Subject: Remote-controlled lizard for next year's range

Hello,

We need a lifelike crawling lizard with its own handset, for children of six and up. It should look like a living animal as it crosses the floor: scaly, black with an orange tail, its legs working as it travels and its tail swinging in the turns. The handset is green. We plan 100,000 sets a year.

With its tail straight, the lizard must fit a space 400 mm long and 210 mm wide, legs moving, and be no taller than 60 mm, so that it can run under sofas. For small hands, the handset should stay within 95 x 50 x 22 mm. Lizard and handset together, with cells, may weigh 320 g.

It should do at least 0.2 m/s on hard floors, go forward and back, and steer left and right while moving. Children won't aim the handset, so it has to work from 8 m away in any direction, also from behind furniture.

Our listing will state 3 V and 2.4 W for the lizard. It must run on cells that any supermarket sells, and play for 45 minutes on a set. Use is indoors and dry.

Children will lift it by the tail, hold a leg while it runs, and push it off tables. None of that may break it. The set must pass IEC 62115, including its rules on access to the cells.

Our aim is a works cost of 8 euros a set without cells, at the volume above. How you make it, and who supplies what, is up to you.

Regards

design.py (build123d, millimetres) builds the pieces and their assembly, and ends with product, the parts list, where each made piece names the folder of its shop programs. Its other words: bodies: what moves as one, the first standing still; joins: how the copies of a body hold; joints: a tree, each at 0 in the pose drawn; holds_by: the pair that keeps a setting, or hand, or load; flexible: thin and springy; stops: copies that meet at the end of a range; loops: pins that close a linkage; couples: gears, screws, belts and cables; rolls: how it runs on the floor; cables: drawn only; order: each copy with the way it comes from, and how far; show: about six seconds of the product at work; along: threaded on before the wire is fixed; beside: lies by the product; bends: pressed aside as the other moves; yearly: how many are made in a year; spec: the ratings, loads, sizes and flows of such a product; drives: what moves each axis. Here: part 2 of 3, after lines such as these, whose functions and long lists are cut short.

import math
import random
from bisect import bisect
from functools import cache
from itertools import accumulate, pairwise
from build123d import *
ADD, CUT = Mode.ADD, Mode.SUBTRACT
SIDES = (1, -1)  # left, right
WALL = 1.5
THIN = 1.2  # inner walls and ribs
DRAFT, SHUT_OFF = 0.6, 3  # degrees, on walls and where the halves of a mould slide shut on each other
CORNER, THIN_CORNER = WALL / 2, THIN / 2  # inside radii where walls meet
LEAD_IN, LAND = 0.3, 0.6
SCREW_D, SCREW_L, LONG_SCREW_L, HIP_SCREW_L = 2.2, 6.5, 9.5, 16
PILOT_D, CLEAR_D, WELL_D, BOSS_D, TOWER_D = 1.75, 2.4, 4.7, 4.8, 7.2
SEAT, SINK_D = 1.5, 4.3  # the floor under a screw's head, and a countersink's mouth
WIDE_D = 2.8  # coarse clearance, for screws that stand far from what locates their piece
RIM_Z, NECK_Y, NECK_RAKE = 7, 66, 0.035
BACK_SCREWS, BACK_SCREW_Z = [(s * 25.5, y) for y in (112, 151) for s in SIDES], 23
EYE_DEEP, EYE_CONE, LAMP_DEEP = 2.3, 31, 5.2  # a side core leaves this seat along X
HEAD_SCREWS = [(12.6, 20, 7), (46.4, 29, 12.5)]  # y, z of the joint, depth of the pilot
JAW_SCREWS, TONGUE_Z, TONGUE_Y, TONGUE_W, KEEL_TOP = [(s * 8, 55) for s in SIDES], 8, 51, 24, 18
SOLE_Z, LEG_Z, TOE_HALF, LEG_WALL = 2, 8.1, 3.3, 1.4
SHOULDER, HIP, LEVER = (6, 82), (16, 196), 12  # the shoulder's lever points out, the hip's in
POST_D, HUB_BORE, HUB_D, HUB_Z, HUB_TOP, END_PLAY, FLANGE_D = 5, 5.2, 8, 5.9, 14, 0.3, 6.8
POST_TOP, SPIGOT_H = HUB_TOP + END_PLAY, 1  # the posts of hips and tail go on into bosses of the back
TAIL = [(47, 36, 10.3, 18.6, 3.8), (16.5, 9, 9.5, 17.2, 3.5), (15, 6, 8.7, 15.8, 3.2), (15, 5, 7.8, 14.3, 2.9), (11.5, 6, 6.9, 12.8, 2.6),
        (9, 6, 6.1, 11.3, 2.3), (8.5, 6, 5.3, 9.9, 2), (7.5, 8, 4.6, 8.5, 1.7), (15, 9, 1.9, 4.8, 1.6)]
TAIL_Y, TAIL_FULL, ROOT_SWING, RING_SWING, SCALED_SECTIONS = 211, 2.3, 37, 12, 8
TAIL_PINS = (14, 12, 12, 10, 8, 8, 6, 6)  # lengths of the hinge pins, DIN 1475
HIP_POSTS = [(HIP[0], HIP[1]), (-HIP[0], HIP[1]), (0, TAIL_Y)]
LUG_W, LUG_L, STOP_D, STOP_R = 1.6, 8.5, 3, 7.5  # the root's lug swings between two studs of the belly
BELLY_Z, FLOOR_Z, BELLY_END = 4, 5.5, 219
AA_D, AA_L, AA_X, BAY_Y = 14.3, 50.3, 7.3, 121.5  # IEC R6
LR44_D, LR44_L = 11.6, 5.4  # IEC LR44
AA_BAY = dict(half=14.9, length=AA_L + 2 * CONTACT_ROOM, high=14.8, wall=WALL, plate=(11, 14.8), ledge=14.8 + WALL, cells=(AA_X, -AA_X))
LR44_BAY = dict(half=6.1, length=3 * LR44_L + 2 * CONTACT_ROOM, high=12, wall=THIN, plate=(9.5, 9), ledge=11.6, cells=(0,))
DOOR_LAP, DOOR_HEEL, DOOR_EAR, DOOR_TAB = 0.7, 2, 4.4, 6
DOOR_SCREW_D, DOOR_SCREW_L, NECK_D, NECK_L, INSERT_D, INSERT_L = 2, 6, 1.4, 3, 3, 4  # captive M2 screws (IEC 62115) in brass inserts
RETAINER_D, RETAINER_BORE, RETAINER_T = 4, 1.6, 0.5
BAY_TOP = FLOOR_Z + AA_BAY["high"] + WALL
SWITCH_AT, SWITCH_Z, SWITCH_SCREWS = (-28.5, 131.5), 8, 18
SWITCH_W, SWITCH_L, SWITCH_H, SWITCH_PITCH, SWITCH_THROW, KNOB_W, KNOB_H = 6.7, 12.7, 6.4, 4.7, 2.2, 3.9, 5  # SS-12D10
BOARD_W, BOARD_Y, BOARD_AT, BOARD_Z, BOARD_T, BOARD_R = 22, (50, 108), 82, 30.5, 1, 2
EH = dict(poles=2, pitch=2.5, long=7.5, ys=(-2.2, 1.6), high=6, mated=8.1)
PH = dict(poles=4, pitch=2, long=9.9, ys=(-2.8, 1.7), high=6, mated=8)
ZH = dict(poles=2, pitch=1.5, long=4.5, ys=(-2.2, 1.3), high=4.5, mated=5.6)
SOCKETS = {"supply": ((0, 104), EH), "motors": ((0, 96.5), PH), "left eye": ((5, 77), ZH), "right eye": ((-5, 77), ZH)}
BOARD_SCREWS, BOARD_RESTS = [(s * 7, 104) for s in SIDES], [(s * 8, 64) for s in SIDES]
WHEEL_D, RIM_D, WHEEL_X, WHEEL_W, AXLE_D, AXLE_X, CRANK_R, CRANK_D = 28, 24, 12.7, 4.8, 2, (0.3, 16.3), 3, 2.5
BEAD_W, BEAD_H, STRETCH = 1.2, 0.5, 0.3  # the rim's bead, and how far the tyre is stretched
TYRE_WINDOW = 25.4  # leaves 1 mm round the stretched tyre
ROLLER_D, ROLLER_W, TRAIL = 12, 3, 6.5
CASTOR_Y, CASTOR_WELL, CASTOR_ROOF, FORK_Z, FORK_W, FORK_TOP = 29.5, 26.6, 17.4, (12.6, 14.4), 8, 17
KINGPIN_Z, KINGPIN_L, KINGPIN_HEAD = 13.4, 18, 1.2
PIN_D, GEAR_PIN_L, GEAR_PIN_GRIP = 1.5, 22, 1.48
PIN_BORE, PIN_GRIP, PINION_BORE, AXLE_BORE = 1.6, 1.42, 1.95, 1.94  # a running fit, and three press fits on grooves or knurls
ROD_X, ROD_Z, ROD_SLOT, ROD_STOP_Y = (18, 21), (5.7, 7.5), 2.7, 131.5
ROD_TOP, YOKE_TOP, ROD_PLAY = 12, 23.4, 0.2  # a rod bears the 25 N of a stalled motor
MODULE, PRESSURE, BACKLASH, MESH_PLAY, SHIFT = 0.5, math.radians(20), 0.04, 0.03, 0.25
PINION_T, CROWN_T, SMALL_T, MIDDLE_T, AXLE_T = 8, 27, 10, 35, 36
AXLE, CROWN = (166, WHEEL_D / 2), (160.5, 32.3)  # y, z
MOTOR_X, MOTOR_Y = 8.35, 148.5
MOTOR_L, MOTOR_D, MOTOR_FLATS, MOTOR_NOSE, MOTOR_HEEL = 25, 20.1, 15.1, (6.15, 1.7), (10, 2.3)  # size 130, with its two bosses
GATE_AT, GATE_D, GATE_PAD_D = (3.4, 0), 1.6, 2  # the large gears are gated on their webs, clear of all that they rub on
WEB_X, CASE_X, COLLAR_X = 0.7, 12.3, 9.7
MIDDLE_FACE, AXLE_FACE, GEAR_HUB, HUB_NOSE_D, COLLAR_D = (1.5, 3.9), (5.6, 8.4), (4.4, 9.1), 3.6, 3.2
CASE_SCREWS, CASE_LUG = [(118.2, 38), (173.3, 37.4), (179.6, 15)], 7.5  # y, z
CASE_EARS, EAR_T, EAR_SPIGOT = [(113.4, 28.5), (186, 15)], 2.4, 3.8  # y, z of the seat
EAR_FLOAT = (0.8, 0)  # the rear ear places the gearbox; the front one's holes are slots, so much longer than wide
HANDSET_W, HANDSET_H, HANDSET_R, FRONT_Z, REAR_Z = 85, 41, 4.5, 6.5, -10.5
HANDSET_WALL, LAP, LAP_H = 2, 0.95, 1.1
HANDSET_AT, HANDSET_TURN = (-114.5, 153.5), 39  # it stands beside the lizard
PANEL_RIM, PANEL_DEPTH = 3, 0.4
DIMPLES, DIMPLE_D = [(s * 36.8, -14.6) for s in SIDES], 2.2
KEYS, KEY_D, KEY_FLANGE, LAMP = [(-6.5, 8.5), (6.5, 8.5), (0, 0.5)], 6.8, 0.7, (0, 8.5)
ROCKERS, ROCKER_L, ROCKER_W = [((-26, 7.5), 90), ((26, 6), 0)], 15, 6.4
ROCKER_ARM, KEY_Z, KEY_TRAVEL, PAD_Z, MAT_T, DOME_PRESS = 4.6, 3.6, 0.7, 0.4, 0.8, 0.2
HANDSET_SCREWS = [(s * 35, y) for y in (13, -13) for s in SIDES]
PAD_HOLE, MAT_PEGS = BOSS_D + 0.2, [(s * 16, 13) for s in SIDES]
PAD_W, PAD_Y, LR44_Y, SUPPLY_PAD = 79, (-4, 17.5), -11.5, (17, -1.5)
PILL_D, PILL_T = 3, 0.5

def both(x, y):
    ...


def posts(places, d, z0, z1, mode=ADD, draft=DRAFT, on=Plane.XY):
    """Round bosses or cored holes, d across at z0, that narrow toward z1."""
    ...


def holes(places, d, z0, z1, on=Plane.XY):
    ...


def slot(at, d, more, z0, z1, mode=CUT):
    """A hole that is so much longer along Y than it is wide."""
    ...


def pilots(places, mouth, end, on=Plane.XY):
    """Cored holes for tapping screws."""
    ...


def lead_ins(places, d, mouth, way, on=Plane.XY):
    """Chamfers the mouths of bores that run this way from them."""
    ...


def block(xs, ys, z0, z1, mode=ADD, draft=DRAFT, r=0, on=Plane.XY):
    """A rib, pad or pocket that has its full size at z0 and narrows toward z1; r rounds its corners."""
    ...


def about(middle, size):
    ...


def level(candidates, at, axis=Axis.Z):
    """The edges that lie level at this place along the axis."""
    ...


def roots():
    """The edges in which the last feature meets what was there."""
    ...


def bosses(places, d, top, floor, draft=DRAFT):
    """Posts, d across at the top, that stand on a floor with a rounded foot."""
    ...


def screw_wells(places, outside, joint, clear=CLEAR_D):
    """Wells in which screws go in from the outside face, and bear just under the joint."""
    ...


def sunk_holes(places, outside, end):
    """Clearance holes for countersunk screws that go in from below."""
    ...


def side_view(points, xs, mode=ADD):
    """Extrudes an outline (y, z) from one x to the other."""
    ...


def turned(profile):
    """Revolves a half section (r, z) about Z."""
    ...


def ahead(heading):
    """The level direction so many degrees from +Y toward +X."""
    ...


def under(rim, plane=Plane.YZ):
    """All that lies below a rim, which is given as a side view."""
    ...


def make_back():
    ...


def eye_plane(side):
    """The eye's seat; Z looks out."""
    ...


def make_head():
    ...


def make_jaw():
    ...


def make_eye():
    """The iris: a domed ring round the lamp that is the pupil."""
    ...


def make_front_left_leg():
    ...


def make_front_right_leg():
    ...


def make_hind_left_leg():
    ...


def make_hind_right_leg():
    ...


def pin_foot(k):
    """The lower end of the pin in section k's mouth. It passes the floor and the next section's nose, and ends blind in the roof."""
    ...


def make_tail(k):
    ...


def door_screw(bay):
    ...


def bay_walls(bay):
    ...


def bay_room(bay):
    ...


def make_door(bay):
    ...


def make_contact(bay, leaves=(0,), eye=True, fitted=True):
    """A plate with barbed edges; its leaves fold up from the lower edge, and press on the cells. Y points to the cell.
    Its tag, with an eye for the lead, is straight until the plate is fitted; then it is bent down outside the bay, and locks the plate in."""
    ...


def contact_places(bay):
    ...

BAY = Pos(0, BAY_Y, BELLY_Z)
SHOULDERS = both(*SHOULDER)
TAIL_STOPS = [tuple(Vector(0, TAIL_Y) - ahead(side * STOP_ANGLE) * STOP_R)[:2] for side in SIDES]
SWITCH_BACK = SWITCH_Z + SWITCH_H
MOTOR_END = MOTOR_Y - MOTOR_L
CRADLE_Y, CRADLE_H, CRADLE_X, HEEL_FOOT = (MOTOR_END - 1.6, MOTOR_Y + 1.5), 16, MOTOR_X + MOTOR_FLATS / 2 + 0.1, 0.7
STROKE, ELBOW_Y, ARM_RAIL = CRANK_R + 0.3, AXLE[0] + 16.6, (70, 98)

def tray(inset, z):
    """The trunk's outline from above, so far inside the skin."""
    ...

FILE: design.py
def tray_body(*levels):
    return Solid.make_loft([tray(*level) for level in levels], ruled=True)


@cache
def make_belly():
    with BuildPart() as belly:
        add(tray_body((1.4, BELLY_Z), (0.1, RIM_Z)))
        add(tray_body((1.95, RIM_Z - 0.5), (2.15, RIM_Z + 2)) & Solid.make_box(100, 60, 20, Plane((-50, 112, 0))))  # lip inside the back's rim
        add(tray_body((3.65, FLOOR_Z), (3.5, RIM_Z + 3)), mode=CUT)
        add(BAY * bay_walls(AA_BAY))
        posts(both(ROD_X[0] + 0.6, SHOULDER[1] + 7.7), 8.6, RIM_Z + 0.4, BAY_TOP + 1, CUT, -1)  # the bay's front corners give way to the arms
        bosses(BACK_SCREWS, TOWER_D, BACK_SCREW_Z, FLOOR_Z)
        posts(both(*HIP), HUB_D + 0.6, HUB_Z, RIM_Z + 1, CUT, 0)
        posts(SHOULDERS + HIP_POSTS, HUB_D - 1, FLOOR_Z - 0.5, HUB_Z, draft=0)
        for places, top in ((SHOULDERS, POST_TOP), (HIP_POSTS, POST_TOP + SPIGOT_H)):
            posts(places, POST_D, HUB_Z, top)
            chamfer([e for e in edges(Select.LAST).filter_by(GeomType.CIRCLE) if e.arc_center.Z > HUB_TOP], LEAD_IN)
        bosses(BOARD_SCREWS, BOSS_D, BOARD_Z, BAY_TOP)
        for y, z in CASE_EARS:  # their spigots place the gearbox
            bosses([(0, y)], EAR_SPIGOT + 1.4, z, BAY_TOP if z > BAY_TOP else FLOOR_Z)
            posts([(0, y)], EAR_SPIGOT, z, z + SPIGOT_H - LEAD_IN, draft=0)
            posts([(0, y)], EAR_SPIGOT, z + SPIGOT_H - LEAD_IN, z + SPIGOT_H, draft=45)
        posts(TAIL_STOPS, STOP_D, FLOOR_Z - 0.5, LEG_Z - 0.3, draft=0)
        switch_bosses = [(SWITCH_AT[0], y) for y in about(SWITCH_AT[1], SWITCH_SCREWS)]
        bosses(switch_bosses, BOSS_D, SWITCH_BACK, FLOOR_Z)
        for side in SIDES:
            block(about(SWITCH_AT[0], SWITCH_W - 0.7), (SWITCH_AT[1] + side * 4.5, SWITCH_AT[1] + side * SWITCH_SCREWS / 2), FLOOR_Z - 0.5, SWITCH_Z, draft=0)  # the switch's ledge
            with BuildSketch(Plane.XZ.offset(-CRADLE_Y[0] - 0.3)):  # this rib keeps the gearbox from rolling
                with BuildLine():
                    rests = [(side * x, CROWN[1] - CRADLE_H / 2 + (x - WEB_X) * math.tan(math.radians(SHUT_OFF)) - 0.05) for x in (9.5, 14)]
                    Polyline(*rests, *((x, BAY_TOP - 0.5) for x, _ in rests[::-1]), close=True)
                make_face()
            extrude(amount=WALL / 2, both=True)
            (front, rear), top = ARM_RAIL, LEG_Z - 0.1  # the front leg slides on this rib, and stays on it through its whole swing
            side_view([(front, FLOOR_Z - 0.5), (front, top - 0.7), (front + 1.2, top), (rear - 1.2, top), (rear, top - 0.7), (rear, FLOOR_Z - 0.5)],
                      (side * (ROD_X[1] + 0.15), side * (ROD_X[1] + 0.15 + WALL)))
        for side in SIDES:  # rails, guides and end stops of the leg rods
            block((side * (ROD_X[0] + 0.4), side * (ROD_X[1] - 0.4)), (SHOULDER[1] - 7, ELBOW_Y + 9), FLOOR_Z - 0.5, ROD_Z[0], draft=0)
            for ys in ((ARM_RAIL[1] + 1.5, 106), (ROD_STOP_Y - STROKE - 9.5, ROD_STOP_Y - STROKE - 1.5), (ROD_STOP_Y + STROKE + 1.5, ROD_STOP_Y + STROKE + 9.5), (168, 177)):
                for wall in [(ROD_X[1] + 0.15, ROD_X[1] + 0.15 + WALL), (ROD_X[0] - 1.8, ROD_X[0] - 0.15)][:1 + (ys[0] < 160)]:
                    block((side * wall[0], side * wall[1]), ys, FLOOR_Z - 0.5, ROD_Z[1] + 0.5, draft=0)
                    chamfer(edges(Select.LAST).filter_by(Axis.Y).group_by(Axis.Z)[-1].sort_by_distance((side * sum(ROD_X) / 2, sum(ys) / 2, 0))[0], 0.5)
        with BuildSketch(Plane.YZ):  # the tongue that carries the head
            with BuildLine():
                Polyline((TONGUE_Y, TONGUE_Z), (NECK_Y, TONGUE_Z), (NECK_Y + 0.9, FLOOR_Z), (NECK_Y + 2.1, FLOOR_Z), (NECK_Y + 1.8, TONGUE_Z + WALL),
                         (TONGUE_Y, TONGUE_Z + WALL), close=True)
            make_face()
        extrude(amount=TONGUE_W / 2, both=True)
        with BuildSketch(Plane.XZ.offset(-TONGUE_Y)):  # and the keel that ties it to the cell bay
            with Locations((0, FLOOR_Z - 0.5)):
                Trapezoid(WALL + 0.3, KEEL_TOP - FLOOR_Z + 0.5, 90 - DRAFT, align=(Align.CENTER, Align.MIN))
        keel = extrude(amount=BAY_Y - AA_BAY["length"] / 2 - 1 - TONGUE_Y, dir=(0, 1, 0), mode=Mode.PRIVATE)
        add(keel - under([(NECK_Y + 1.2, TONGUE_Z + 1), (NECK_Y + 1.3, 0)]))
        fillet(level(roots(), TONGUE_Z + WALL).filter_by(Axis.Y) + level(roots(), FLOOR_Z).filter_by(Axis.Y), CORNER)
        posts(JAW_SCREWS, BOSS_D, TONGUE_Z + 1, TONGUE_Z + SCREW_L + 1)
        posts(BOARD_RESTS, 2.8, BOARD_Z, TONGUE_Z + 1, draft=-DRAFT)
        add(BAY * bay_room(AA_BAY), mode=CUT)
        block(about(0, 2 * CASE_X + 1), about(AXLE[0], 15), FLOOR_Z + 0.1, BELLY_Z - 0.1, CUT, draft=0)  # window for gearbox and wheels
        for side in SIDES:
            block((side * (CASE_X - 0.3), side * (ROD_X[0] + 0.1)), about(AXLE[0], TYRE_WINDOW), FLOOR_Z + 0.1, BELLY_Z - 0.1, CUT, draft=0, r=0.8)
            block((side * ROD_X[0], side * (ROD_X[1] + 0.3)), (ELBOW_Y, ELBOW_Y + 9.2), ROD_Z[0], RIM_Z + 1, CUT, draft=0)  # room for the rod's elbow
            edge = AXLE[0] - TYRE_WINDOW / 2  # the door's ledge is bevelled off before the tyre
            side_view([(edge + 1, FLOOR_Z), (edge, FLOOR_Z), (edge - 0.2, FLOOR_Z + 0.4), (edge - 1.2, RIM_Z + 0.1), (edge + 1, RIM_Z + 0.1)], (side * (CASE_X - 0.3), side * (ROD_X[0] + 0.1)), CUT)
        block(about(SWITCH_AT[0], KNOB_W + 0.7), about(SWITCH_AT[1], SWITCH_THROW + KNOB_W + 0.9), FLOOR_Z + 0.1, BELLY_Z - 0.1, CUT, draft=0, r=0.6)
        screw_wells(BACK_SCREWS, BELLY_Z, BACK_SCREW_Z, WIDE_D)
        pilots(SHOULDERS, POST_TOP, FLOOR_Z + 0.5)
        sunk_holes(HIP_POSTS, BELLY_Z, POST_TOP + SPIGOT_H)
        pilots(switch_bosses, SWITCH_BACK, FLOOR_Z + 0.5)
        pilots(BOARD_SCREWS, BOARD_Z, BAY_TOP)
        for y, z in CASE_EARS:
            pilots([(0, y)], z + SPIGOT_H, BAY_TOP if z > BAY_TOP else FLOOR_Z)
        pilots(JAW_SCREWS, TONGUE_Z, TONGUE_Z + SCREW_L)
    return belly.part


def make_switch_clamp():
    """Screwed down on the switch's back; its cheeks keep the switch in line with the belly's slot."""
    with BuildPart() as clamp:
        block(about(0, SWITCH_W + 0.2 + 2 * THIN), about(0, SWITCH_SCREWS + 5.4), 0, WALL, draft=0, r=2)
        for side in SIDES:
            block((side * (SWITCH_W / 2 + 0.1), side * (SWITCH_W / 2 + 0.1 + THIN)), about(0, SWITCH_L - 2), 0, -2.5, draft=2)
        block(about(0, 3), about(0, 2 * SWITCH_PITCH + 2), 0, WALL, CUT, draft=0, r=0.6)
        holes([(0, y) for y in about(0, SWITCH_SCREWS)], CLEAR_D, 0, WALL)
    return clamp.part


YOKE_SLOT = [(AXLE[0] + y, z) for way in SIDES for y, z in [(way * 4.4, ROD_Z[0] - 0.01), (way * (ROD_SLOT / 2 + 0.05), AXLE[1] - CRANK_R - 0.6),
                                                          (way * (ROD_SLOT / 2 - 0.03), AXLE[1] + CRANK_R + 0.8), (way * 0.6, AXLE[1] + CRANK_R + 1.6)][::way]]


def make_rod(side):
    """Slides fore and aft under two ribs of the back. Its yoke drops over the wheel's crank pin by a funnel, and the pins of both legs run in its slots."""
    inner, outer = ROD_X
    front, rear, heel = SHOULDER[0] + LEVER, HIP[0] - LEVER, ELBOW_Y + 5.8
    with BuildPart() as rod:
        block((side * inner, side * outer), (SHOULDER[1], ELBOW_Y + 3), ROD_Z[0], YOKE_TOP)
        side_view([(SHOULDER[1] - 1, ROD_Z[0]), (SHOULDER[1] - 1, ROD_Z[1]), (SHOULDER[1] + 11, ROD_Z[1]), (SHOULDER[1] + 14, ROD_TOP), (AXLE[0] - 11, ROD_TOP),
                   (AXLE[0] - 5, YOKE_TOP), (AXLE[0] + 5, YOKE_TOP), (AXLE[0] + 11, ROD_TOP), (ELBOW_Y - 1.5, ROD_TOP), (ELBOW_Y + 2.4, ROD_Z[1]),
                   (ELBOW_Y + 2.4, ROD_Z[0])], about(side * inner, 10), Mode.INTERSECT)
        side_view(YOKE_SLOT, about(side * inner, 10), CUT)
        with BuildSketch(Plane.XY.offset(ROD_Z[0])):
            with BuildLine():
                Polyline(*((side * x, y) for x, y in [
                    (inner, ELBOW_Y - 1.5), (outer, ELBOW_Y - 1.5), (outer, heel - 2), (outer - 2, heel), (rear + 7, heel), (rear + 5, heel + 2), (rear + 3, HIP[1]),
                    (rear - 0.5, HIP[1]), (rear - 0.5, ELBOW_Y + 4), (rear + 3.5, ELBOW_Y), (inner - 1, ELBOW_Y)]), close=True)
            make_face()
            with Locations((side * outer, ROD_STOP_Y)):
                Rectangle(3, 3)
            with Locations(*(eyes := [(side * (front - 0.15), SHOULDER[1]), (side * (rear + 0.15), HIP[1])])):
                RectangleRounded(6.3, ROD_SLOT + 2.6, 1.5)
        extrude(amount=ROD_Z[1] - ROD_Z[0])
        side_view([(heel + 0.2, ROD_Z[1] - 0.7), (heel + 0.2, ROD_Z[1] + 0.1), (heel - 1.4, ROD_Z[1] + 0.1)], (side * (rear + 7), side * (outer + 1)), CUT)  # a ramp under the thigh
        for x, y in eyes:
            block(about(x, ROD_SLOT + 0.8), about(y, ROD_SLOT), *ROD_Z, CUT, draft=0, r=ROD_SLOT / 2 - 0.05)
            block(about(x, ROD_SLOT + 0.8), about(y, ROD_SLOT), ROD_Z[1] - LEAD_IN, ROD_Z[1], CUT, draft=-45, r=ROD_SLOT / 2 - 0.05)
    return rod.part


# ---------------------------------------------------------------- gearbox: gears, axles and wheels lie about Z, which points out to their side

def reach(*teeth):
    return MODULE * sum(teeth) / 2 + MESH_PLAY


def bearing(a, b):
    return math.degrees(math.atan2(b[1] - a[1], b[0] - a[0]))


UPPER, LOWER, SPAN = reach(SMALL_T, MIDDLE_T), reach(SMALL_T, AXLE_T), math.dist(AXLE, CROWN)
MIDDLE_LEAN = math.radians(bearing(AXLE, CROWN)) - math.acos((LOWER ** 2 + SPAN ** 2 - UPPER ** 2) / (2 * LOWER * SPAN))
MIDDLE = AXLE[0] + LOWER * math.cos(MIDDLE_LEAN), AXLE[1] + LOWER * math.sin(MIDDLE_LEAN)
CHAMBERS = [(AXLE, 19.6), (MIDDLE, 19.2), (CROWN, 16.6)]
CROWN_R, CROWN_ROOT, CROWN_TIP = (6.45, 7.55), MOTOR_X - 2.8, MOTOR_X - 1.75  # its rim runs 0.5 clear of the middle gear's pinion
PINION_Z = (2.3, 6.3)  # from the motor's face


def meshed(phase, teeth, mate_teeth, a, b):
    """The angle of a tooth of the gear at b, if the one at a has a tooth at phase."""
    return bearing(a, b) + 180 + 180 / mate_teeth + (bearing(a, b) - phase) * teeth / mate_teeth


CROWN_PHASE = 180 + 180 / CROWN_T
MIDDLE_PHASE = meshed(CROWN_PHASE, SMALL_T, MIDDLE_T, CROWN, MIDDLE)
AXLE_PHASE = meshed(MIDDLE_PHASE, SMALL_T, AXLE_T, MIDDLE, AXLE)


def half_tooth(teeth, shift, radius):
    """Half the angle that an involute tooth spans at a radius, and the pressure angle there."""
    angle = math.acos(min(MODULE * teeth / 2 * math.cos(PRESSURE) / radius, 1))
    return (math.pi / 2 + 2 * shift * math.tan(PRESSURE) - BACKLASH / MODULE) / teeth + math.tan(PRESSURE) - PRESSURE - math.tan(angle) + angle, angle


def spur(teeth, z0, z1):
    """Involute teeth; pinions are shifted out, wheels in."""
    shift, pitch = SHIFT if teeth < 17 else -SHIFT, MODULE * teeth / 2
    root, tip = pitch + MODULE * (shift - 1.2), pitch + MODULE * (shift + (0.95 if shift > 0 else 1))
    foot = max(pitch * math.cos(PRESSURE), root + 0.1)
    flank = lambda k, way, r: Vector(r, 0).rotate(Axis.Z, 360 * k / teeth + way * math.degrees(half_tooth(teeth, shift, r)[0]))
    outline = []
    for k in range(teeth):
        for way in SIDES:
            outline += [Edge.make_line(flank(k, way, root), flank(k, way, foot)), Edge.make_three_point_arc(*(flank(k, way, r) for r in (foot, (foot + tip) / 2, tip)))]
        outline += [Edge.make_line(flank(k, -1, tip), flank(k, 1, tip)), Edge.make_line(flank(k, 1, root), flank(k + 1, -1, root))]
    extrude(Face(Wire(outline)).moved(Pos(0, 0, z0)), z1 - z0, dir=(0, 0, 1))


def make_pinion():
    with BuildPart() as pinion:
        spur(PINION_T, *PINION_Z)
        holes([(0, 0)], PINION_BORE, *PINION_Z)
        lead_ins([(0, 0)], PINION_BORE - 0.2, PINION_Z[0], 1)
    return pinion.part


def crown_tooth():
    """A face tooth: at each radius it is the rack that suits the pinion there."""
    sections = []
    for r in CROWN_R:
        rolling = r * PINION_T / CROWN_T
        span, angle = half_tooth(PINION_T, SHIFT, rolling)
        half = lambda z: math.pi * r / CROWN_T - max(rolling * span + (rolling - MOTOR_X + z) * math.tan(angle) + 1.5 * BACKLASH, 0.1)
        sections.append(Wire.make_polygon([(r, s * half(z), z) for s, z in ((1, CROWN_ROOT), (1, CROWN_TIP), (-1, CROWN_TIP), (-1, CROWN_ROOT))]))
    return Solid.make_loft(sections, ruled=True)


def make_crown_gear():
    with BuildPart() as gear:
        spur(SMALL_T, WEB_X + 0.1, CROWN_ROOT - 1.1)  # the middle wall keeps the crown in mesh
        posts([(0, 0)], 2 * CROWN_R[1] + 0.2, CROWN_ROOT - 1.1, CROWN_ROOT, draft=0)
        with PolarLocations(0, CROWN_T):
            add(crown_tooth())
        posts([GATE_AT], GATE_PAD_D, CROWN_TIP, CROWN_ROOT, draft=-5)
        holes([(0, 0)], PIN_BORE, 0, CASE_X)
    return gear.part


def make_middle_gear():
    with BuildPart() as gear:
        spur(MIDDLE_T, *MIDDLE_FACE)
        posts([(0, 0)], 13, MIDDLE_FACE[1], 3, CUT)
        spur(SMALL_T, 3, COLLAR_X - 0.8)
        posts([(0, 0)], HUB_NOSE_D, MIDDLE_FACE[0], GEAR_HUB[1], draft=0)
        holes([(0, 0)], PIN_BORE, 0, CASE_X)
    return gear.part


def make_axle_gear():
    with BuildPart() as gear:
        spur(AXLE_T, *AXLE_FACE)
        posts([(0, 0)], 14, AXLE_FACE[1], 7.2, CUT)
        posts([(0, 0)], 4.4, *GEAR_HUB, draft=0)
        block((0, GATE_AT[0] + GATE_PAD_D / 2), about(0, GATE_PAD_D), GEAR_HUB[1], 7.2, draft=0, r=0.9)
        holes([(0, 0)], AXLE_BORE, 0, CASE_X)
        lead_ins([(0, 0)], AXLE_BORE, GEAR_HUB[1], -1)
    return gear.part


AXLE_PROFILE = [(0, AXLE_X[0]), (AXLE_D / 2 - 0.2, AXLE_X[0]), (AXLE_D / 2, AXLE_X[0] + 0.3), (AXLE_D / 2, GEAR_HUB[1]), (COLLAR_D / 2, GEAR_HUB[1]), (COLLAR_D / 2, COLLAR_X),
                (AXLE_D / 2, COLLAR_X), (AXLE_D / 2, AXLE_X[1] - 0.3), (AXLE_D / 2 - 0.2, AXLE_X[1]), (0, AXLE_X[1])]


def make_axle():
    """Its gear is pressed against the collar, which also backs it when both wheels are pressed on. Knurled under gear and wheel; the knurls are drawn plain."""
    with BuildPart() as axle:
        turned(AXLE_PROFILE)
    return axle.part


TREAD_X = WHEEL_X + WHEEL_W / 2


def bead(r):
    """The bead that keeps the tyre on a rim of this radius, from its outer side to its inner."""
    return [(r + rise, TREAD_X + way * half) for rise, way, half in ((0, 1, BEAD_W / 2 + 0.3), (BEAD_H, 1, BEAD_W / 2), (BEAD_H, -1, BEAD_W / 2), (0, -1, BEAD_W / 2 + 0.3))]


def make_wheel():
    face, rim = WHEEL_X + WHEEL_W, RIM_D / 2
    web = face - 1.4
    with BuildPart() as wheel:
        turned([(0, face), (rim - 0.4, face), (rim, face - 0.4), *bead(rim), (rim, WHEEL_X), (rim - THIN, WHEEL_X),
                (rim - THIN - 0.1, web), (2.4, web), (2.3, WHEEL_X), (1.25, WHEEL_X), (AXLE_BORE / 2, WHEEL_X + 0.3), (AXLE_BORE / 2, AXLE_X[1]), (0, AXLE_X[1])])
        fillet(level(edges(), web), CORNER)
        posts([(CRANK_R, 0)], CRANK_D, face, ROD_X[1], draft=0)
        chamfer(edges().sort_by(Axis.Z)[-1], 0.3)
    return wheel.part


def make_tyre():
    bore, (inner, outer) = RIM_D / 2 - STRETCH, about(TREAD_X, WHEEL_W - 0.8)
    with BuildPart() as tyre:
        turned([(WHEEL_D / 2, inner), (WHEEL_D / 2, outer), (bore, outer), *bead(bore), (bore, inner)])
        with BuildSketch(Plane.XY.offset(inner)):
            with PolarLocations(WHEEL_D / 2 + 0.15, 30, start_angle=6):
                Circle(0.6)
        extrude(amount=outer - inner, mode=CUT)
    return tyre.part


ACROSS = Plane.YZ


def case_plan():
    """The outline in which the gearbox's halves and its middle wall meet."""
    with BuildSketch(ACROSS, mode=Mode.PRIVATE) as plan:
        for at, d in CHAMBERS:
            with Locations(at):
                Circle(d / 2 + THIN)
        with Locations(((CRADLE_Y[0] + CROWN[0]) / 2, CROWN[1])):
            Rectangle(CROWN[0] - CRADLE_Y[0], CRADLE_H)
        add(case_lugs())
    return plan.sketch


def case_lugs():
    with BuildSketch(mode=Mode.PRIVATE) as lugs:
        for (y, z), toward in zip(CASE_SCREWS, ((MOTOR_END - 1, CASE_SCREWS[0][1]), MIDDLE, AXLE)):
            with Locations(Pos(y, z) * Rot(0, 0, bearing((y, z), toward))):
                Circle(2.6)
                Rectangle(4.2, 5.2, align=(Align.MIN, Align.CENTER))
    return lugs.sketch


def chamber(at, d, mouth, end, r):
    """The drum round one gear, with its closed end rounded."""
    with BuildPart(mode=Mode.PRIVATE) as drum:
        posts([at], d, mouth, end, on=ACROSS)
        fillet(level(edges(), end, Axis.X), r)
    return drum.part


def cradle(side, wall):
    """The block from which a motor's cradle is cut. Its edges and the heel's wall lean, because the mould shuts along them."""
    deep = CRADLE_X + wall - WEB_X
    lean, draft = (deep * math.tan(math.radians(angle)) for angle in (SHUT_OFF, DRAFT))
    long, foot = CRADLE_Y[1] - CRADLE_Y[0] + HEEL_FOOT, (side * WEB_X, CRADLE_Y[0] - HEEL_FOOT, CROWN[1] + side * CRADLE_H / 2)
    add(Solid.make_wedge(long, deep, CRADLE_H, lean, lean, long - draft, CRADLE_H - lean, Plane(foot, (0, 1, 0), (0, 0, -side))))


def make_case(side):
    """One half of the gearbox, with the cradle of its motor. The gear pins are pressed home in the right one, and all is stacked on it; the screws pass the left one."""
    web, outside, inside = side * WEB_X, side * CASE_X, side * (CASE_X - THIN)
    with BuildPart() as case:
        add([chamber(at, d + 2 * THIN, web, outside, THIN_CORNER + THIN) for at, d in CHAMBERS])
        block((MOTOR_Y + 1, CROWN[0]), about(CROWN[1], 9.4), web, outside, on=ACROSS)
        cradle(side, THIN)
        fillet(level(edges(), side * (CRADLE_X + THIN), Axis.X).filter_by(Axis.Z), THIN_CORNER + THIN)
        extrude(ACROSS.offset(web) * case_lugs(), SEAT if side > 0 else -CASE_LUG, taper=1.5)
        add([chamber(at, d, web, inside, THIN_CORNER) for at, d in CHAMBERS], mode=CUT)
        block((MOTOR_Y + 1.5, CROWN[0]), about(CROWN[1], 7), web, inside, CUT, on=ACROSS)
        block((MOTOR_END - 0.25, MOTOR_Y + 0.25), about(CROWN[1], 2 * MOTOR_D), web, side * CRADLE_X, CUT, on=ACROSS)
        fillet(level(edges(), side * CRADLE_X, Axis.X).filter_by(Axis.Z), THIN_CORNER)
        for (y0, y1), d in (((MOTOR_END - MOTOR_HEEL[1] - 0.3, MOTOR_END), MOTOR_HEEL[0] + 0.15), ((MOTOR_Y, MOTOR_Y + PINION_Z[1] + 1), MOTOR_NOSE[0] + 0.15)):  # seats of the motor's bosses; the nose's runs on, to clear the pinion
            with BuildSketch(Plane.XZ.offset(-y0)):
                with BuildLine():
                    sides = Polyline((side * MOTOR_X, CROWN[1] - d / 2), (0, CROWN[1] - d / 2 - 0.1), (0, CROWN[1] + d / 2 + 0.1), (side * MOTOR_X, CROWN[1] + d / 2))
                    ThreePointArc(sides @ 0, (side * (MOTOR_X + d / 2), CROWN[1]), sides @ 1)
                make_face()
            extrude(amount=y1 - y0, dir=(0, 1, 0), mode=CUT)
        for at, hub_end in ((AXLE, COLLAR_X), (MIDDLE, GEAR_HUB[1])):
            posts([at], 4.4, inside, side * (hub_end + 0.2), on=ACROSS)
        posts([CROWN], 4, inside, side * (CROWN_ROOT + 0.2), draft=1.5, on=ACROSS)
        holes([AXLE], AXLE_D + 0.1, 0, 2 * outside, ACROSS)
        lead_ins([AXLE], AXLE_D + 0.1, side * (COLLAR_X + 0.2), side, ACROSS)
        for at, mouth in ((MIDDLE, GEAR_HUB[1] + 0.2), (CROWN, CROWN_ROOT + 0.2)):
            bore, end = (PIN_BORE - 0.04, GEAR_PIN_L / 2 + 0.2) if side > 0 else (GEAR_PIN_GRIP, GEAR_PIN_L / 2)
            holes([at], bore, side * mouth, side * end, ACROSS)
            lead_ins([at], bore, side * mouth, side, ACROSS)
        if side > 0:
            holes(CASE_SCREWS, CLEAR_D, 0, web + SEAT, ACROSS)
        else:
            pilots(CASE_SCREWS, web - CASE_LUG, web, ACROSS)
    return case.part


def make_middle_wall():
    """Parts the two gear trains, carries the axles' inner ends, and stands on the belly by two ears. Its saddles take the motors' bosses, and enter both halves as spigots."""
    with BuildPart() as wall:
        extrude(case_plan(), WEB_X, both=True)
        for (y, z), more, root in zip(CASE_EARS, EAR_FLOAT, (CRADLE_Y[0] + 1, AXLE[0] + 8)):
            way = math.copysign(1, root - y)
            block((y + way * (2.4 + more / 2), root), (z, z + (9 if way > 0 else 6)), -WEB_X, WEB_X, draft=0, on=ACROSS)
            for side in SIDES:
                block((y - way * (3.2 + more / 2), y + way * (3.5 + more / 2)), (z, z + EAR_T), 0, side * 3.2, draft=0, on=ACROSS)
            slot((0, y), CLEAR_D, more, z, z + EAR_T)
            slot((0, y), EAR_SPIGOT + 0.1, more, z, z + SPIGOT_H)
        for side in SIDES:
            posts([AXLE], 4, 0, side * (GEAR_HUB[0] - 0.2), on=ACROSS)
            posts([MIDDLE], HUB_NOSE_D, 0, side * (MIDDLE_FACE[0] - 0.2), on=ACROSS)  # holds the gear's web, with its gate's scar, off the wall
            for ys, (d, _) in (((MOTOR_END - 1.6, MOTOR_END - 0.25), MOTOR_HEEL), ((MOTOR_Y + 0.25, MOTOR_Y + 1.4), MOTOR_NOSE)):
                block(ys, about(CROWN[1], d + 0.1), side * WEB_X, side * (MOTOR_X - 0.3 * d), on=ACROSS)
                holes([(side * MOTOR_X, CROWN[1])], d + 0.15, -ys[0], -ys[1], Plane.XZ)
        holes([AXLE], AXLE_D + 0.1, -5, 5, ACROSS)
        holes([MIDDLE, CROWN], PIN_D + 0.05, -5, 5, ACROSS)
        holes(CASE_SCREWS, CLEAR_D, -5, 5, ACROSS)
        for at, mouth in ((MIDDLE, MIDDLE_FACE[0] - 0.2), (CROWN, WEB_X)):
            lead_ins([at], PIN_D + 0.05, -mouth, 1, ACROSS)
        for side in SIDES:
            lead_ins([AXLE], AXLE_D + 0.1, side * (GEAR_HUB[0] - 0.2), -side, ACROSS)
    return wall.part


# ---------------------------------------------------------------- castor

ROLLER_Z = ROLLER_D / 2
CHEEK_Z = ROLLER_Z - 2.2

def make_roller():
    r, half = ROLLER_D / 2, ROLLER_W / 2
    with BuildPart() as roller:
        with BuildSketch(Plane.XZ):
            with BuildLine():
                side = [(r - 0.3, half - 0.4), (r - 1.4, half - 0.4), (r - 1.8, 0.7), (2.2, 0.7), (1.6, half), (PIN_GRIP / 2 + LEAD_IN, half), (PIN_GRIP / 2, half - LEAD_IN)]
                Polyline(*side, *((x, -z) for x, z in side[::-1]))
                ThreePointArc((r - 0.3, 0.4 - half), (r, 0), side[0])
            make_face()
        revolve(axis=Axis.Z)
    return roller.part


def make_castor_fork():
    """Swivels about Z under the jaw. The roller trails the kingpin, and its steel pin runs in the cheeks."""
    low, high = FORK_Z
    with BuildPart() as fork:
        block(about(0, FORK_W), (-BOSS_D / 2 - 0.4, TRAIL + 2.7), high, low)
        block(about(0, FORK_W), about(TRAIL, 5.4), high, CHEEK_Z)
        block(about(0, ROLLER_W + 0.8), about(TRAIL, 8), low, 0, CUT, -DRAFT)  # with room for the scar of the ring gate on the roller's hub
        posts([(0, 0)], BOSS_D, high, FORK_TOP)
        holes([(TRAIL, ROLLER_Z)], PIN_BORE, -FORK_W, FORK_W, ACROSS)
        holes([(0, 0)], AXLE_BORE, KINGPIN_Z, FORK_TOP)
        lead_ins([(0, 0)], AXLE_BORE - 0.2, FORK_TOP, -1)
    return fork.part


KINGPIN_PROFILE = [(0, 0), (AXLE_D / 2 - 0.2, 0), (AXLE_D / 2, 0.3), (AXLE_D / 2, KINGPIN_L), (1.8, KINGPIN_L), (1.8, KINGPIN_L + 0.5), (0.3, KINGPIN_L + KINGPIN_HEAD), (0, KINGPIN_L + KINGPIN_HEAD)]


def make_kingpin():
    """Knurled where it is pressed into the fork; the knurl is drawn plain."""
    with BuildPart() as kingpin:
        turned(KINGPIN_PROFILE)
    return kingpin.part


# ---------------------------------------------------------------- handset

PANEL_Z = FRONT_Z - PANEL_DEPTH
FACE_IN = PANEL_Z - WALL
HANDSET_BAY = Pos(0, LR44_Y, REAR_Z) * Rot(0, 0, 90)
ROCKER_FRAMES = [Pos(*at, KEY_Z) * Rot(0, 0, turn) for at, turn in ROCKERS]
DOMES = KEYS + [tuple((frame * Pos(s * ROCKER_ARM, 0, 0)).position)[:2] for frame in ROCKER_FRAMES for s in SIDES]
TRUNNION_D, TRUNNION_L, ROCKER_FEET = 1.9, ROCKER_W + 4.4, [(0, s * 2.35) for s in SIDES]
PILL_Z = PAD_Z + KEY_TRAVEL
PAD_RESTS = [(-26, 7.5), (0, 4), (26, 6)]


def handset_cup(depth, inside):
    way = math.copysign(1, depth)
    block(about(0, HANDSET_W), about(0, HANDSET_H), 0, depth, draft=1.5, r=HANDSET_R)
    fillet(faces().sort_by(Axis.Z)[-1 if way > 0 else 0].edges(), 2.2)
    block(about(0, HANDSET_W - 2 * HANDSET_WALL), about(0, HANDSET_H - 2 * HANDSET_WALL), 0, inside, CUT, draft=1.5, r=HANDSET_R - HANDSET_WALL)
    fillet(level(edges(), inside), CORNER)


def make_handset_front():
    with BuildPart() as front:
        handset_cup(FRONT_Z, FACE_IN)
        block(about(0, HANDSET_W - 2 * PANEL_RIM), about(0, HANDSET_H - 2 * PANEL_RIM), FRONT_Z, PANEL_Z, CUT, draft=30, r=2.5)
        block(about(0, HANDSET_W - 2 * LAP), about(0, HANDSET_H - 2 * LAP), 0, LAP_H + 0.1, CUT, draft=0, r=HANDSET_R - LAP)  # takes the back's lip
        block(about(0, LR44_BAY["length"] + 4), (WALL - HANDSET_H / 2, 0), 0, FACE_IN, CUT, draft=1.5)  # room for the cell bay
        fillet(level(edges(), FACE_IN).sort_by(Axis.Y)[0], CORNER)
        posts(HANDSET_SCREWS, BOSS_D, PAD_Z - BOARD_T, FACE_IN, draft=-DRAFT)
        for x, y in HANDSET_SCREWS[:2]:  # these bosses pass through the board, which lies on their ribs
            block(about(x, THIN), about(y, BOSS_D + 2.6), PAD_Z, FACE_IN, draft=-DRAFT)
        posts(MAT_PEGS, 1.8, PAD_Z + 0.1, FACE_IN, draft=-DRAFT)
        pilots(HANDSET_SCREWS, PAD_Z - BOARD_T, FACE_IN + 0.3)
        holes(KEYS, KEY_D + 0.4, FACE_IN, FRONT_Z)
        holes([LAMP], 2, FACE_IN, FRONT_Z)
        posts(DIMPLES, DIMPLE_D, PANEL_Z, PANEL_Z - 0.25, CUT, 40)
        for frame in ROCKER_FRAMES:
            on = Plane(frame)
            block(about(0, ROCKER_L + 1.2), about(0, ROCKER_W + 0.5), FACE_IN - KEY_Z, FRONT_Z, CUT, draft=0, r=2.6, on=on)
            for a in SIDES:  # the trunnions' forks
                for b in SIDES:
                    block((a * (TRUNNION_D / 2 + 0.1), a * (TRUNNION_D / 2 + 1.1)), (b * (ROCKER_W / 2 + 0.25), b * TRUNNION_L / 2), FACE_IN - KEY_Z, -1, draft=0, on=on)
    return front.part


def make_handset_back():
    floor = REAR_Z + WALL
    with BuildPart() as back:
        handset_cup(REAR_Z, floor)
        with BuildSketch():  # lip
            for inset, mode in ((HANDSET_WALL - LAP, ADD), (HANDSET_WALL, CUT)):
                RectangleRounded(HANDSET_W - 2 * inset, HANDSET_H - 2 * inset, HANDSET_R - inset, mode=mode)
        extrude(amount=LAP_H)
        add(HANDSET_BAY * bay_walls(LR44_BAY))
        add(HANDSET_BAY * bay_room(LR44_BAY), mode=CUT)
        posts(HANDSET_SCREWS, TOWER_D - 0.4, PAD_Z - BOARD_T, floor, draft=-DRAFT)
        screw_wells(HANDSET_SCREWS, REAR_Z, PAD_Z - BOARD_T)
        posts(PAD_RESTS, 2.2, PAD_Z - BOARD_T, floor, draft=-DRAFT)
    return back.part


def make_key():
    with BuildPart() as key:
        turned([(1.5, 0), (KEY_D / 2 + KEY_FLANGE, 0), (KEY_D / 2 + KEY_FLANGE, FACE_IN - KEY_Z), (KEY_D / 2, FACE_IN - KEY_Z), (KEY_D / 2 - 0.05, 4.3), (1.9, 4.3), (1.2, 4), (0, 4), (0, 2.6), (1.4, 2.6)])
        fillet(faces().sort_by(Axis.Z)[-1].outer_wire().edges(), 0.8)
    return key.part


def make_rocker():
    with BuildPart() as rocker:
        block(about(0, ROCKER_L), about(0, ROCKER_W), 0, 4.6, draft=1.5, r=2.4)
        fillet(faces().sort_by(Axis.Z)[-1].edges(), 0.9)
        for x in (-4.2, -1.4, 1.4, 4.2):  # thumb grooves
            holes([(x, 4.9)], 1.4, -5, 5, Plane.XZ)
        posts([(0, 0)], TRUNNION_D, *about(0, TRUNNION_L), draft=0, on=Plane.XZ)
        block(about(0, ROCKER_L - 3), about(0, 3), -1, 2.8, CUT, r=1.2)
        posts(ROCKER_FEET, 1.6, 0, PAD_Z + 0.1 - KEY_Z)  # they stand on the board, so that only one end can go down
    return rocker.part


def make_key_mat():
    """Seven springy domes over the board's combs, as moulded: keys and rockers press them in a little."""
    with BuildPart() as mat:
        block(about(0, 64), (PAD_Y[0] + 0.2, PAD_Y[1] - 0.5), PAD_Z, PAD_Z + MAT_T, draft=0, r=2)
        holes([LAMP], 4.4, PAD_Z, PAD_Z + MAT_T)
        holes(MAT_PEGS, 1.9, PAD_Z, PAD_Z + MAT_T)
        holes(both(*SUPPLY_PAD), 2.8, PAD_Z, PAD_Z + MAT_T)  # room for solder joints
        with BuildPart(mode=Mode.PRIVATE) as dome_skin:  # its tip is moulded onto a carbon pill
            turned([(0, PILL_Z + PILL_T), (PILL_D / 2, PILL_Z + PILL_T), (PILL_D / 2, KEY_Z - 1.3), (2.8, PAD_Z + 0.7), (2.8, PAD_Z), (3.7, PAD_Z), (3.7, PAD_Z + MAT_T), (2.3, KEY_Z - 0.9),
                    (2.3, KEY_Z + DOME_PRESS), (0, KEY_Z + DOME_PRESS)])
        holes(DOMES, 7, PAD_Z, PAD_Z + MAT_T)
        with Locations(*DOMES):
            add(dome_skin.part)
        for frame in ROCKER_FRAMES:
            holes(ROCKER_FEET, 2.6, PAD_Z - KEY_Z, PAD_Z + MAT_T - KEY_Z, Plane(frame))
    return mat.part


# ---------------------------------------------------------------- boards

BOARD_ENDS = [y - BOARD_AT for y in BOARD_Y]


def make_main_board():
    with BuildPart() as board:
        block(about(0, BOARD_W), BOARD_ENDS, 0, BOARD_T, draft=0, r=BOARD_R)
        holes([(x, y - BOARD_AT) for x, y in BOARD_SCREWS], CLEAR_D, 0, BOARD_T)
    return board.part


def make_handset_board():
    """Its parts stand on top, and face the handset's back; the key combs are underneath."""
    with BuildPart() as board:
        block(about(0, PAD_W), PAD_Y, 0, BOARD_T, draft=0, r=BOARD_R)
        holes(HANDSET_SCREWS[:2], PAD_HOLE, 0, BOARD_T)
    return board.part


# ---------------------------------------------------------------- bought parts

def make_screw(length, head):
    """An ST2.2 tapping screw with a cross recess; head: its half section, from the shank to the axis."""
    r = SCREW_D / 2
    with BuildPart() as screw:
        turned([(0, -length), (0.2, -length), (r, 1.76 - length), *head])
        top = head[-1][1]
        for size in ((2, 0.5), (0.5, 2)):
            block(about(0, size[0]), about(0, size[1]), top, top - 0.8, CUT, draft=10)
    return screw.part


PAN_HEAD = [(SCREW_D / 2, 0), (2.1, 0), (2.1, 1.06), (1.4, 1.83), (0, 1.83)]
FLANGED_HEAD = [(SCREW_D / 2, 0), (FLANGE_D / 2, 0), (FLANGE_D / 2, 0.5), (2.1, 0.5), (2.1, 1.2), (1.4, 1.9), (0, 1.9)]
SUNK_HEAD = [(SCREW_D / 2, -1.05), (2, -0.15), (2, 0), (0, 0)]  # ISO 7050


def make_door_screw():
    """A countersunk captive screw: the retainer on its neck cannot pass the thread again."""
    r, neck = DOOR_SCREW_D / 2, NECK_D / 2
    with BuildPart() as screw:
        turned([(0, -DOOR_SCREW_L), (r - 0.3, -DOOR_SCREW_L), (r, 0.3 - DOOR_SCREW_L), (r, -NECK_L), (neck, -NECK_L), (neck, -1.45), *SUNK_HEAD[1:]])
        for size in ((2, 0.5), (0.5, 2)):
            block(about(0, size[0]), about(0, size[1]), 0, -0.8, CUT, draft=10)
    return screw.part


def make_ring(d, bore, length):
    """A retainer, an insert or a carbon pill."""
    with BuildPart() as ring:
        turned([(bore / 2, 0), (d / 2, 0), (d / 2, -length), (bore / 2, -length)])
    return ring.part


def make_pin(length):
    """A dowel, or a hinge pin whose middle third is grooved; the grooves are drawn plain."""
    with BuildPart() as pin:
        Cylinder(PIN_D / 2, length, align=(Align.CENTER, Align.CENTER, Align.MIN))
        chamfer(edges().filter_by(GeomType.CIRCLE), 0.15)
    return pin.part


MOTOR_TAGS = [(s * 3.5, MOTOR_D / 2 + 0.9, 1.5 - MOTOR_L) for s in SIDES]


def make_motor():
    """The can of a size 130 motor, with its bosses and solder tags."""
    with BuildPart() as motor:
        with BuildSketch():
            Circle(MOTOR_D / 2)
            Rectangle(MOTOR_FLATS, MOTOR_D, mode=Mode.INTERSECT)
        extrude(amount=-MOTOR_L)
        fillet(edges().filter_by(Plane.XY), 0.5)
        posts([(0, 0)], MOTOR_NOSE[0], 0, MOTOR_NOSE[1], draft=0)
        posts([(0, 0)], MOTOR_HEEL[0], -MOTOR_L, -MOTOR_L - MOTOR_HEEL[1], draft=0)
        for x, y, z in MOTOR_TAGS:
            block(about(x, 1.6), (y - 3, y + 0.6), z - 0.15, z + 0.15, draft=0)
        holes([(0, 0)], AXLE_D + 0.06, -MOTOR_L - 1, 2)
    return motor.part


def make_motor_shaft():
    with BuildPart() as shaft:
        posts([(0, 0)], AXLE_D, -MOTOR_L - 0.9, 9.4, draft=0)
    return shaft.part


def make_aa_cell():
    r = AA_D / 2
    with BuildPart() as cell:
        turned([(0, 0), (r - 0.4, 0), (r, 0.5), (r, AA_L - 1.7), (r - 0.4, AA_L - 1.2), (2.55, AA_L - 1.2), (2.55, AA_L), (0, AA_L)])
    return cell.part


def make_button_cell():
    r = LR44_D / 2
    with BuildPart() as cell:
        turned([(0, 0), (r - 0.3, 0), (r, 0.3), (r, LR44_L - 1), (r - 0.8, LR44_L - 0.5), (4.4, LR44_L - 0.5), (4.2, LR44_L), (0, LR44_L)])
    return cell.part


def make_led():
    """A 5 mm lamp on its two leads."""
    with BuildPart() as led:
        turned([(0, 0), (2.9, 0), (2.9, 1), (2.5, 1), (2.5, 8.6), (0, 8.6)])
        fillet(edges().sort_by(Axis.Z)[-1], 2.49)
        for side in SIDES:
            block(about(side * 1.25, 0.5), about(0, 0.5), 0, -4, draft=0)
    return led.part


def make_socket(series):
    """An upright JST socket; the slot in its wall keys the plug."""
    long, (front, back), high = series["long"], series["ys"], series["high"]
    with BuildPart() as socket:
        block(about(0, long), (front, back), 0, high, draft=0)
        block(about(0, long - 1), (front + 0.5, back - 0.5), 1.5, high, CUT, draft=0)
        block(about(0, 1.1), (back - 0.7, back + 0.3), 1.5, high, CUT, draft=0)
    return socket.part


def make_plug(series):
    long, (front, back), grip = series["long"], series["ys"], series["high"] + 0.4
    with BuildPart() as plug:
        block(about(0, long - 0.96), (front + 0.5, back - 0.5), 1.5, grip, draft=0)
        block(about(0, long - 0.1), (front, back), grip, series["mated"], draft=0)
        block(about(0, 1), (back - 0.7, back), 2, grip, draft=0)
    return plug.part


SWITCH_PINS = [(0, k * SWITCH_PITCH, SWITCH_H + 4) for k in (-1, 0, 1)]


def make_switch():
    """A slide switch, knob down; it is off as the knob stands forward."""
    with BuildPart() as switch:
        block(about(0, SWITCH_W), about(0, SWITCH_L), 0, SWITCH_H, draft=0)
        for x, y, z in SWITCH_PINS:
            block(about(x, 1.3), about(y, 0.8), SWITCH_H, z + 0.5, draft=0)
        block(about(0, KNOB_W + 0.1), about(0, KNOB_W + SWITCH_THROW), 0, 0.5, CUT, draft=0)
        block(about(0, 5.5), about(0, 7.2 + SWITCH_THROW), 0.5, 2.6, CUT, draft=0)
    return switch.part


def make_switch_knob():
    with BuildPart() as knob:
        block(about(0, 5.4), about(0, 7), 0.52, 2.55, draft=0)
        block(about(0, KNOB_W), about(0, KNOB_W), 0.52, -KNOB_H, draft=0)
    return knob.part


# ---------------------------------------------------------------- places

def sideways(side, at, phase=0):
    """On the cross shaft at (y, z), with Z pointing out to that side."""
    return Plane((0, *at), (0, math.cos(math.radians(phase)), math.sin(math.radians(phase))), (side, 0, 0)).location


def motor_place(side):
    return Plane((side * MOTOR_X, MOTOR_Y, CROWN[1]), (-1, 0, 0), (0, 1, 0)).location


def from_below(x, y, z):
    return Pos(x, y, z) * Rot(180, 0, 0)


TAIL_HEADINGS = list(accumulate(section[1] for section in TAIL))
TAIL_JOINTS = list(accumulate((ahead(heading) * section[0] for heading, section in zip(TAIL_HEADINGS, TAIL)), initial=Vector(0, TAIL_Y)))
TAIL_PLACES = [Pos(at) * Rot(0, 0, -heading) for at, heading in zip(TAIL_JOINTS, TAIL_HEADINGS)]
TAIL_NAMES = ["Tail root", *(f"Tail ring {letter}" for letter in "ABCDEFG"), "Tail tip"]
HANDSET = Pos(*HANDSET_AT, HANDSET_H / 2) * Rot(0, 0, HANDSET_TURN) * Rot(90, 0, 0)
SMALL_BAY = HANDSET * HANDSET_BAY
SWITCH = Pos(*SWITCH_AT, SWITCH_Z)
CASTOR = Pos(0, CASTOR_Y, 0)
LAMPS = [eye_plane(side).location * Pos(0, 0, -LAMP_DEEP - 1) for side in SIDES]
SOCKET_PLACES = {name: Pos(*at, BOARD_Z + BOARD_T) for name, (at, _) in SOCKETS.items()}
CELL_Z = WALL + 0.15
DOOR_FIXINGS = [place * from_below(*door_screw(bay), 0) for place, bay in ((BAY, AA_BAY), (SMALL_BAY, LR44_BAY))]
PIN_PLACES = {length: [Pos(TAIL_JOINTS[k + 1]) * Pos(0, 0, pin_foot(k)) for k, pin in enumerate(TAIL_PINS) if pin == length] for length in TAIL_PINS}

if __name__ == "__main__":
    screw, long_screw, flanged_screw, hip_screw = (make_screw(*kind) for kind in ((SCREW_L, PAN_HEAD), (LONG_SCREW_L, PAN_HEAD), (SCREW_L, FLANGED_HEAD), (HIP_SCREW_L, SUNK_HEAD)))
    eye, led, motor, motor_shaft, pinion = make_eye(), make_led(), make_motor(), make_motor_shaft(), make_pinion()
    crown_gear, middle_gear, axle_gear, axle, wheel, tyre = make_crown_gear(), make_middle_gear(), make_axle_gear(), make_axle(), make_wheel(), make_tyre()
    gear_pin, aa_cell, button_cell, key, rocker = make_pin(GEAR_PIN_L), make_aa_cell(), make_button_cell(), make_key(), make_rocker()
    contact, small_contact, lamp_socket, lamp_plug = make_contact(AA_BAY), make_contact(LR44_BAY), make_socket(ZH), make_plug(ZH)
    door_fixing, retainer, insert = make_door_screw(), make_ring(RETAINER_D, RETAINER_BORE, RETAINER_T), make_ring(INSERT_D, DOOR_SCREW_D, INSERT_L)
    pill, hinge_pins = make_ring(PILL_D, 0, PILL_T), {length: make_pin(length) for length in PIN_PLACES}
    assembly = Compound(children=[
        Location() * make_belly(),  # Belly-1
        Location() * make_back(),  # Back-1
        Location() * make_head(),  # Head-1
        Location() * make_jaw(),  # Jaw-1
        *[eye_plane(side).location * eye for side in SIDES],  # Eye
        *[place * led for place in LAMPS],  # Eye lamp
        Location() * make_front_left_leg(),  # Front left leg-1
        Location() * make_front_right_leg(),  # Front right leg-1
        Location() * make_hind_left_leg(),  # Hind left leg-1
        Location() * make_hind_right_leg(),  # Hind right leg-1
        TAIL_PLACES[0] * make_tail(0),  # Tail root-1
        TAIL_PLACES[1] * make_tail(1),  # Tail ring A-1
        TAIL_PLACES[2] * make_tail(2),  # Tail ring B-1
        TAIL_PLACES[3] * make_tail(3),  # Tail ring C-1
        TAIL_PLACES[4] * make_tail(4),  # Tail ring D-1
        TAIL_PLACES[5] * make_tail(5),  # Tail ring E-1
        TAIL_PLACES[6] * make_tail(6),  # Tail ring F-1
        TAIL_PLACES[7] * make_tail(7),  # Tail ring G-1
        TAIL_PLACES[8] * make_tail(8),  # Tail tip-1
        *[place * hinge_pins[14] for place in PIN_PLACES[14]],  # Tail pin 14
        *[place * hinge_pins[12] for place in PIN_PLACES[12]],  # Tail pin 12
        *[place * hinge_pins[10] for place in PIN_PLACES[10]],  # Tail pin 10
        *[place * hinge_pins[8] for place in PIN_PLACES[8]],  # Tail pin 8
        *[place * hinge_pins[6] for place in PIN_PLACES[6]],  # Tail pin 6
        Location() * make_rod(1),  # Left rod-1
        Location() * make_rod(-1),  # Right rod-1
        Location() * make_middle_wall(),  # Middle wall-1
        Location() * make_case(1),  # Left gearbox half-1
        Location() * make_case(-1),  # Right gearbox half-1
        *[motor_place(side) * motor for side in SIDES],  # Motor
        *[motor_place(side) * motor_shaft for side in SIDES],  # Motor shaft
        *[motor_place(side) * pinion for side in SIDES],  # Pinion
        *[sideways(side, CROWN, CROWN_PHASE) * crown_gear for side in SIDES],  # Crown gear
        *[sideways(side, MIDDLE, MIDDLE_PHASE) * middle_gear for side in SIDES],  # Middle gear
        *[sideways(side, AXLE, AXLE_PHASE) * axle_gear for side in SIDES],  # Axle gear
        *[sideways(side, AXLE) * axle for side in SIDES],  # Axle
        *[sideways(side, AXLE, side * 90) * wheel for side in SIDES],  # Wheel
        *[sideways(side, AXLE, side * 90) * tyre for side in SIDES],  # Tyre
        *[sideways(1, at) * Pos(0, 0, -GEAR_PIN_L / 2) * gear_pin for at in (CROWN, MIDDLE)],  # Gear pin
        CASTOR * make_castor_fork(),  # Castor fork-1
        CASTOR * Pos(0, 0, KINGPIN_Z) * make_kingpin(),  # Kingpin-1
        CASTOR * sideways(1, (TRAIL, ROLLER_Z)) * make_roller(),  # Roller-1
        CASTOR * sideways(1, (TRAIL, ROLLER_Z)) * Pos(0, 0, -FORK_W / 2) * make_pin(FORK_W),  # Roller pin-1
        Pos(0, BOARD_AT, BOARD_Z) * make_main_board(),  # Main board-1
        SOCKET_PLACES["motors"] * make_socket(PH),  # Socket-1
        SOCKET_PLACES["motors"] * make_plug(PH),  # Plug-1
        SOCKET_PLACES["supply"] * make_socket(EH),  # Supply socket-1
        SOCKET_PLACES["supply"] * make_plug(EH),  # Supply plug-1
        *[SOCKET_PLACES[name] * lamp_socket for name in ("left eye", "right eye")],  # Lamp socket
        *[SOCKET_PLACES[name] * lamp_plug for name in ("left eye", "right eye")],  # Lamp plug
        SWITCH * make_switch(),  # Switch-1
        SWITCH * Pos(0, SWITCH_THROW / 2, 0) * make_switch_knob(),  # Switch knob-1
        SWITCH * Pos(0, 0, SWITCH_H) * make_switch_clamp(),  # Switch clamp-1
        *[BAY * place * contact for place in contact_places(AA_BAY)],  # Cell contact
        BAY * Pos(0, AA_BAY["length"] / 2, WALL) * Rot(0, 0, 180) * make_contact(AA_BAY, AA_BAY["cells"], eye=False),  # Bridge contact-1
        *[BAY * Pos(side * AA_X, -side * AA_L / 2, CELL_Z + AA_D / 2) * Rot(-side * 90, 0, 0) * aa_cell for side in SIDES],  # AA cell
        BAY * make_door(AA_BAY),  # Battery door-1
        *[sideways(1, at) * Pos(0, 0, WEB_X + SEAT) * long_screw for at in CASE_SCREWS],  # Gearbox screw
        *[Pos(0, y, z + EAR_T) * screw for y, z in CASE_EARS],  # Ear screw
        *[Pos(*at, BOARD_Z + BOARD_T) * screw for at in BOARD_SCREWS],  # Board screw
        *[SWITCH * Pos(0, y, SWITCH_H + WALL) * screw for y in about(0, SWITCH_SCREWS)],  # Switch screw
        *[Pos(*at, POST_TOP) * flanged_screw for at in SHOULDERS],  # Pivot screw
        *[from_below(*at, BELLY_Z) * hip_screw for at in HIP_POSTS],  # Hip screw
        *[from_below(0, y, z - SEAT) * screw for y, z, _ in HEAD_SCREWS],  # Head screw
        *[from_below(*at, TONGUE_Z - SEAT) * screw for at in JAW_SCREWS],  # Jaw screw
        *[from_below(*at, BACK_SCREW_Z - SEAT) * screw for at in BACK_SCREWS],  # Back screw
        *[place * door_fixing for place in DOOR_FIXINGS],  # Door screw
        *[place * Pos(0, 0, -WALL) * retainer for place in DOOR_FIXINGS],  # Screw retainer
        *[place * Pos(0, 0, -WALL - RETAINER_T) * insert for place in DOOR_FIXINGS],  # Door insert
        HANDSET * make_handset_front(),  # Handset front-1
        HANDSET * make_handset_back(),  # Handset back-1
        SMALL_BAY * make_door(LR44_BAY),  # Handset door-1
        *[HANDSET * Pos(*at, KEY_Z) * key for at in KEYS],  # Key
        *[HANDSET * frame * rocker for frame in ROCKER_FRAMES],  # Rocker
        HANDSET * make_key_mat(),  # Key mat-1
        *[HANDSET * Pos(*at, PILL_Z + PILL_T) * pill for at in DOMES],  # Carbon pill
        HANDSET * Pos(0, 0, PAD_Z) * Rot(0, 180, 0) * make_handset_board(),  # Handset board-1
        *[SMALL_BAY * place * small_contact for place in contact_places(LR44_BAY)],  # Handset contact
        *[SMALL_BAY * Pos(0, (1.5 - k) * LR44_L, CELL_Z + LR44_D / 2) * Rot(90, 0, 0) * button_cell for k in range(3)],  # Button cell
        *[HANDSET * from_below(*at, PAD_Z - BOARD_T - SEAT) * screw for at in HANDSET_SCREWS],  # Handset screw
    ])


# ---------------------------------------------------------------- product

def made(material, finish, *names, **more):
    return {name: {"folder": name.lower().replace(" ", "_"), "material": material, "finish": finish, **more} for name in names}


def copies(name, count, first=1):
    return [f"{name}-{k}" for k in range(first, first + count)]


def point(place, *at):
    return list((place * Pos(*at)).position)


def way(place, *toward):
    return list((place * Pos(*toward)).position - place.position)


def put(what, toward=None, travel=30, **more):
    return {"put": [what] if isinstance(what, str) else what, **({"from": list(toward), "travel": travel} if toward else {}), **more}


def put_door(copy, place, bay):
    heel = bay["length"] / 2 + DOOR_LAP + DOOR_HEEL
    return put(copy, way(place, 0, -1, -0.6), 12, turn={"at": point(place, 0, heel, 0), "axis": way(place, 1, 0, 0), "angle": 22})


def tapping(name, length, grams):
    return {"bought": name, "material": "steel", "finish": "zinc steel", "grams": grams,
            "threads": [{"male": True, "d": SCREW_D, "pitch": -0.8, "from": [0, 0, -1.05 * ("sunk" in name)], "to": [0, 0, -length]}]}


def wire(d, colour, start, between, end):
    """A lead from start to end, each a point and the way it runs there."""
    points = [start[0], *between, end[0]]
    ways = [start[1], *(Vector(b) - Vector(a) for a, b in zip(points, points[2:])), end[1]]
    return {"d": d, "finish": f"{colour} plastic", "through": [["trunk", list(p), list(Vector(w).normalized())] for p, w in zip(points, ways)]}


def pole(socket, k):
    series = SOCKETS[socket][1]
    return point(SOCKET_PLACES[socket], (k - (series["poles"] - 1) / 2) * series["pitch"], 0, series["mated"]), (0, 0, -1)
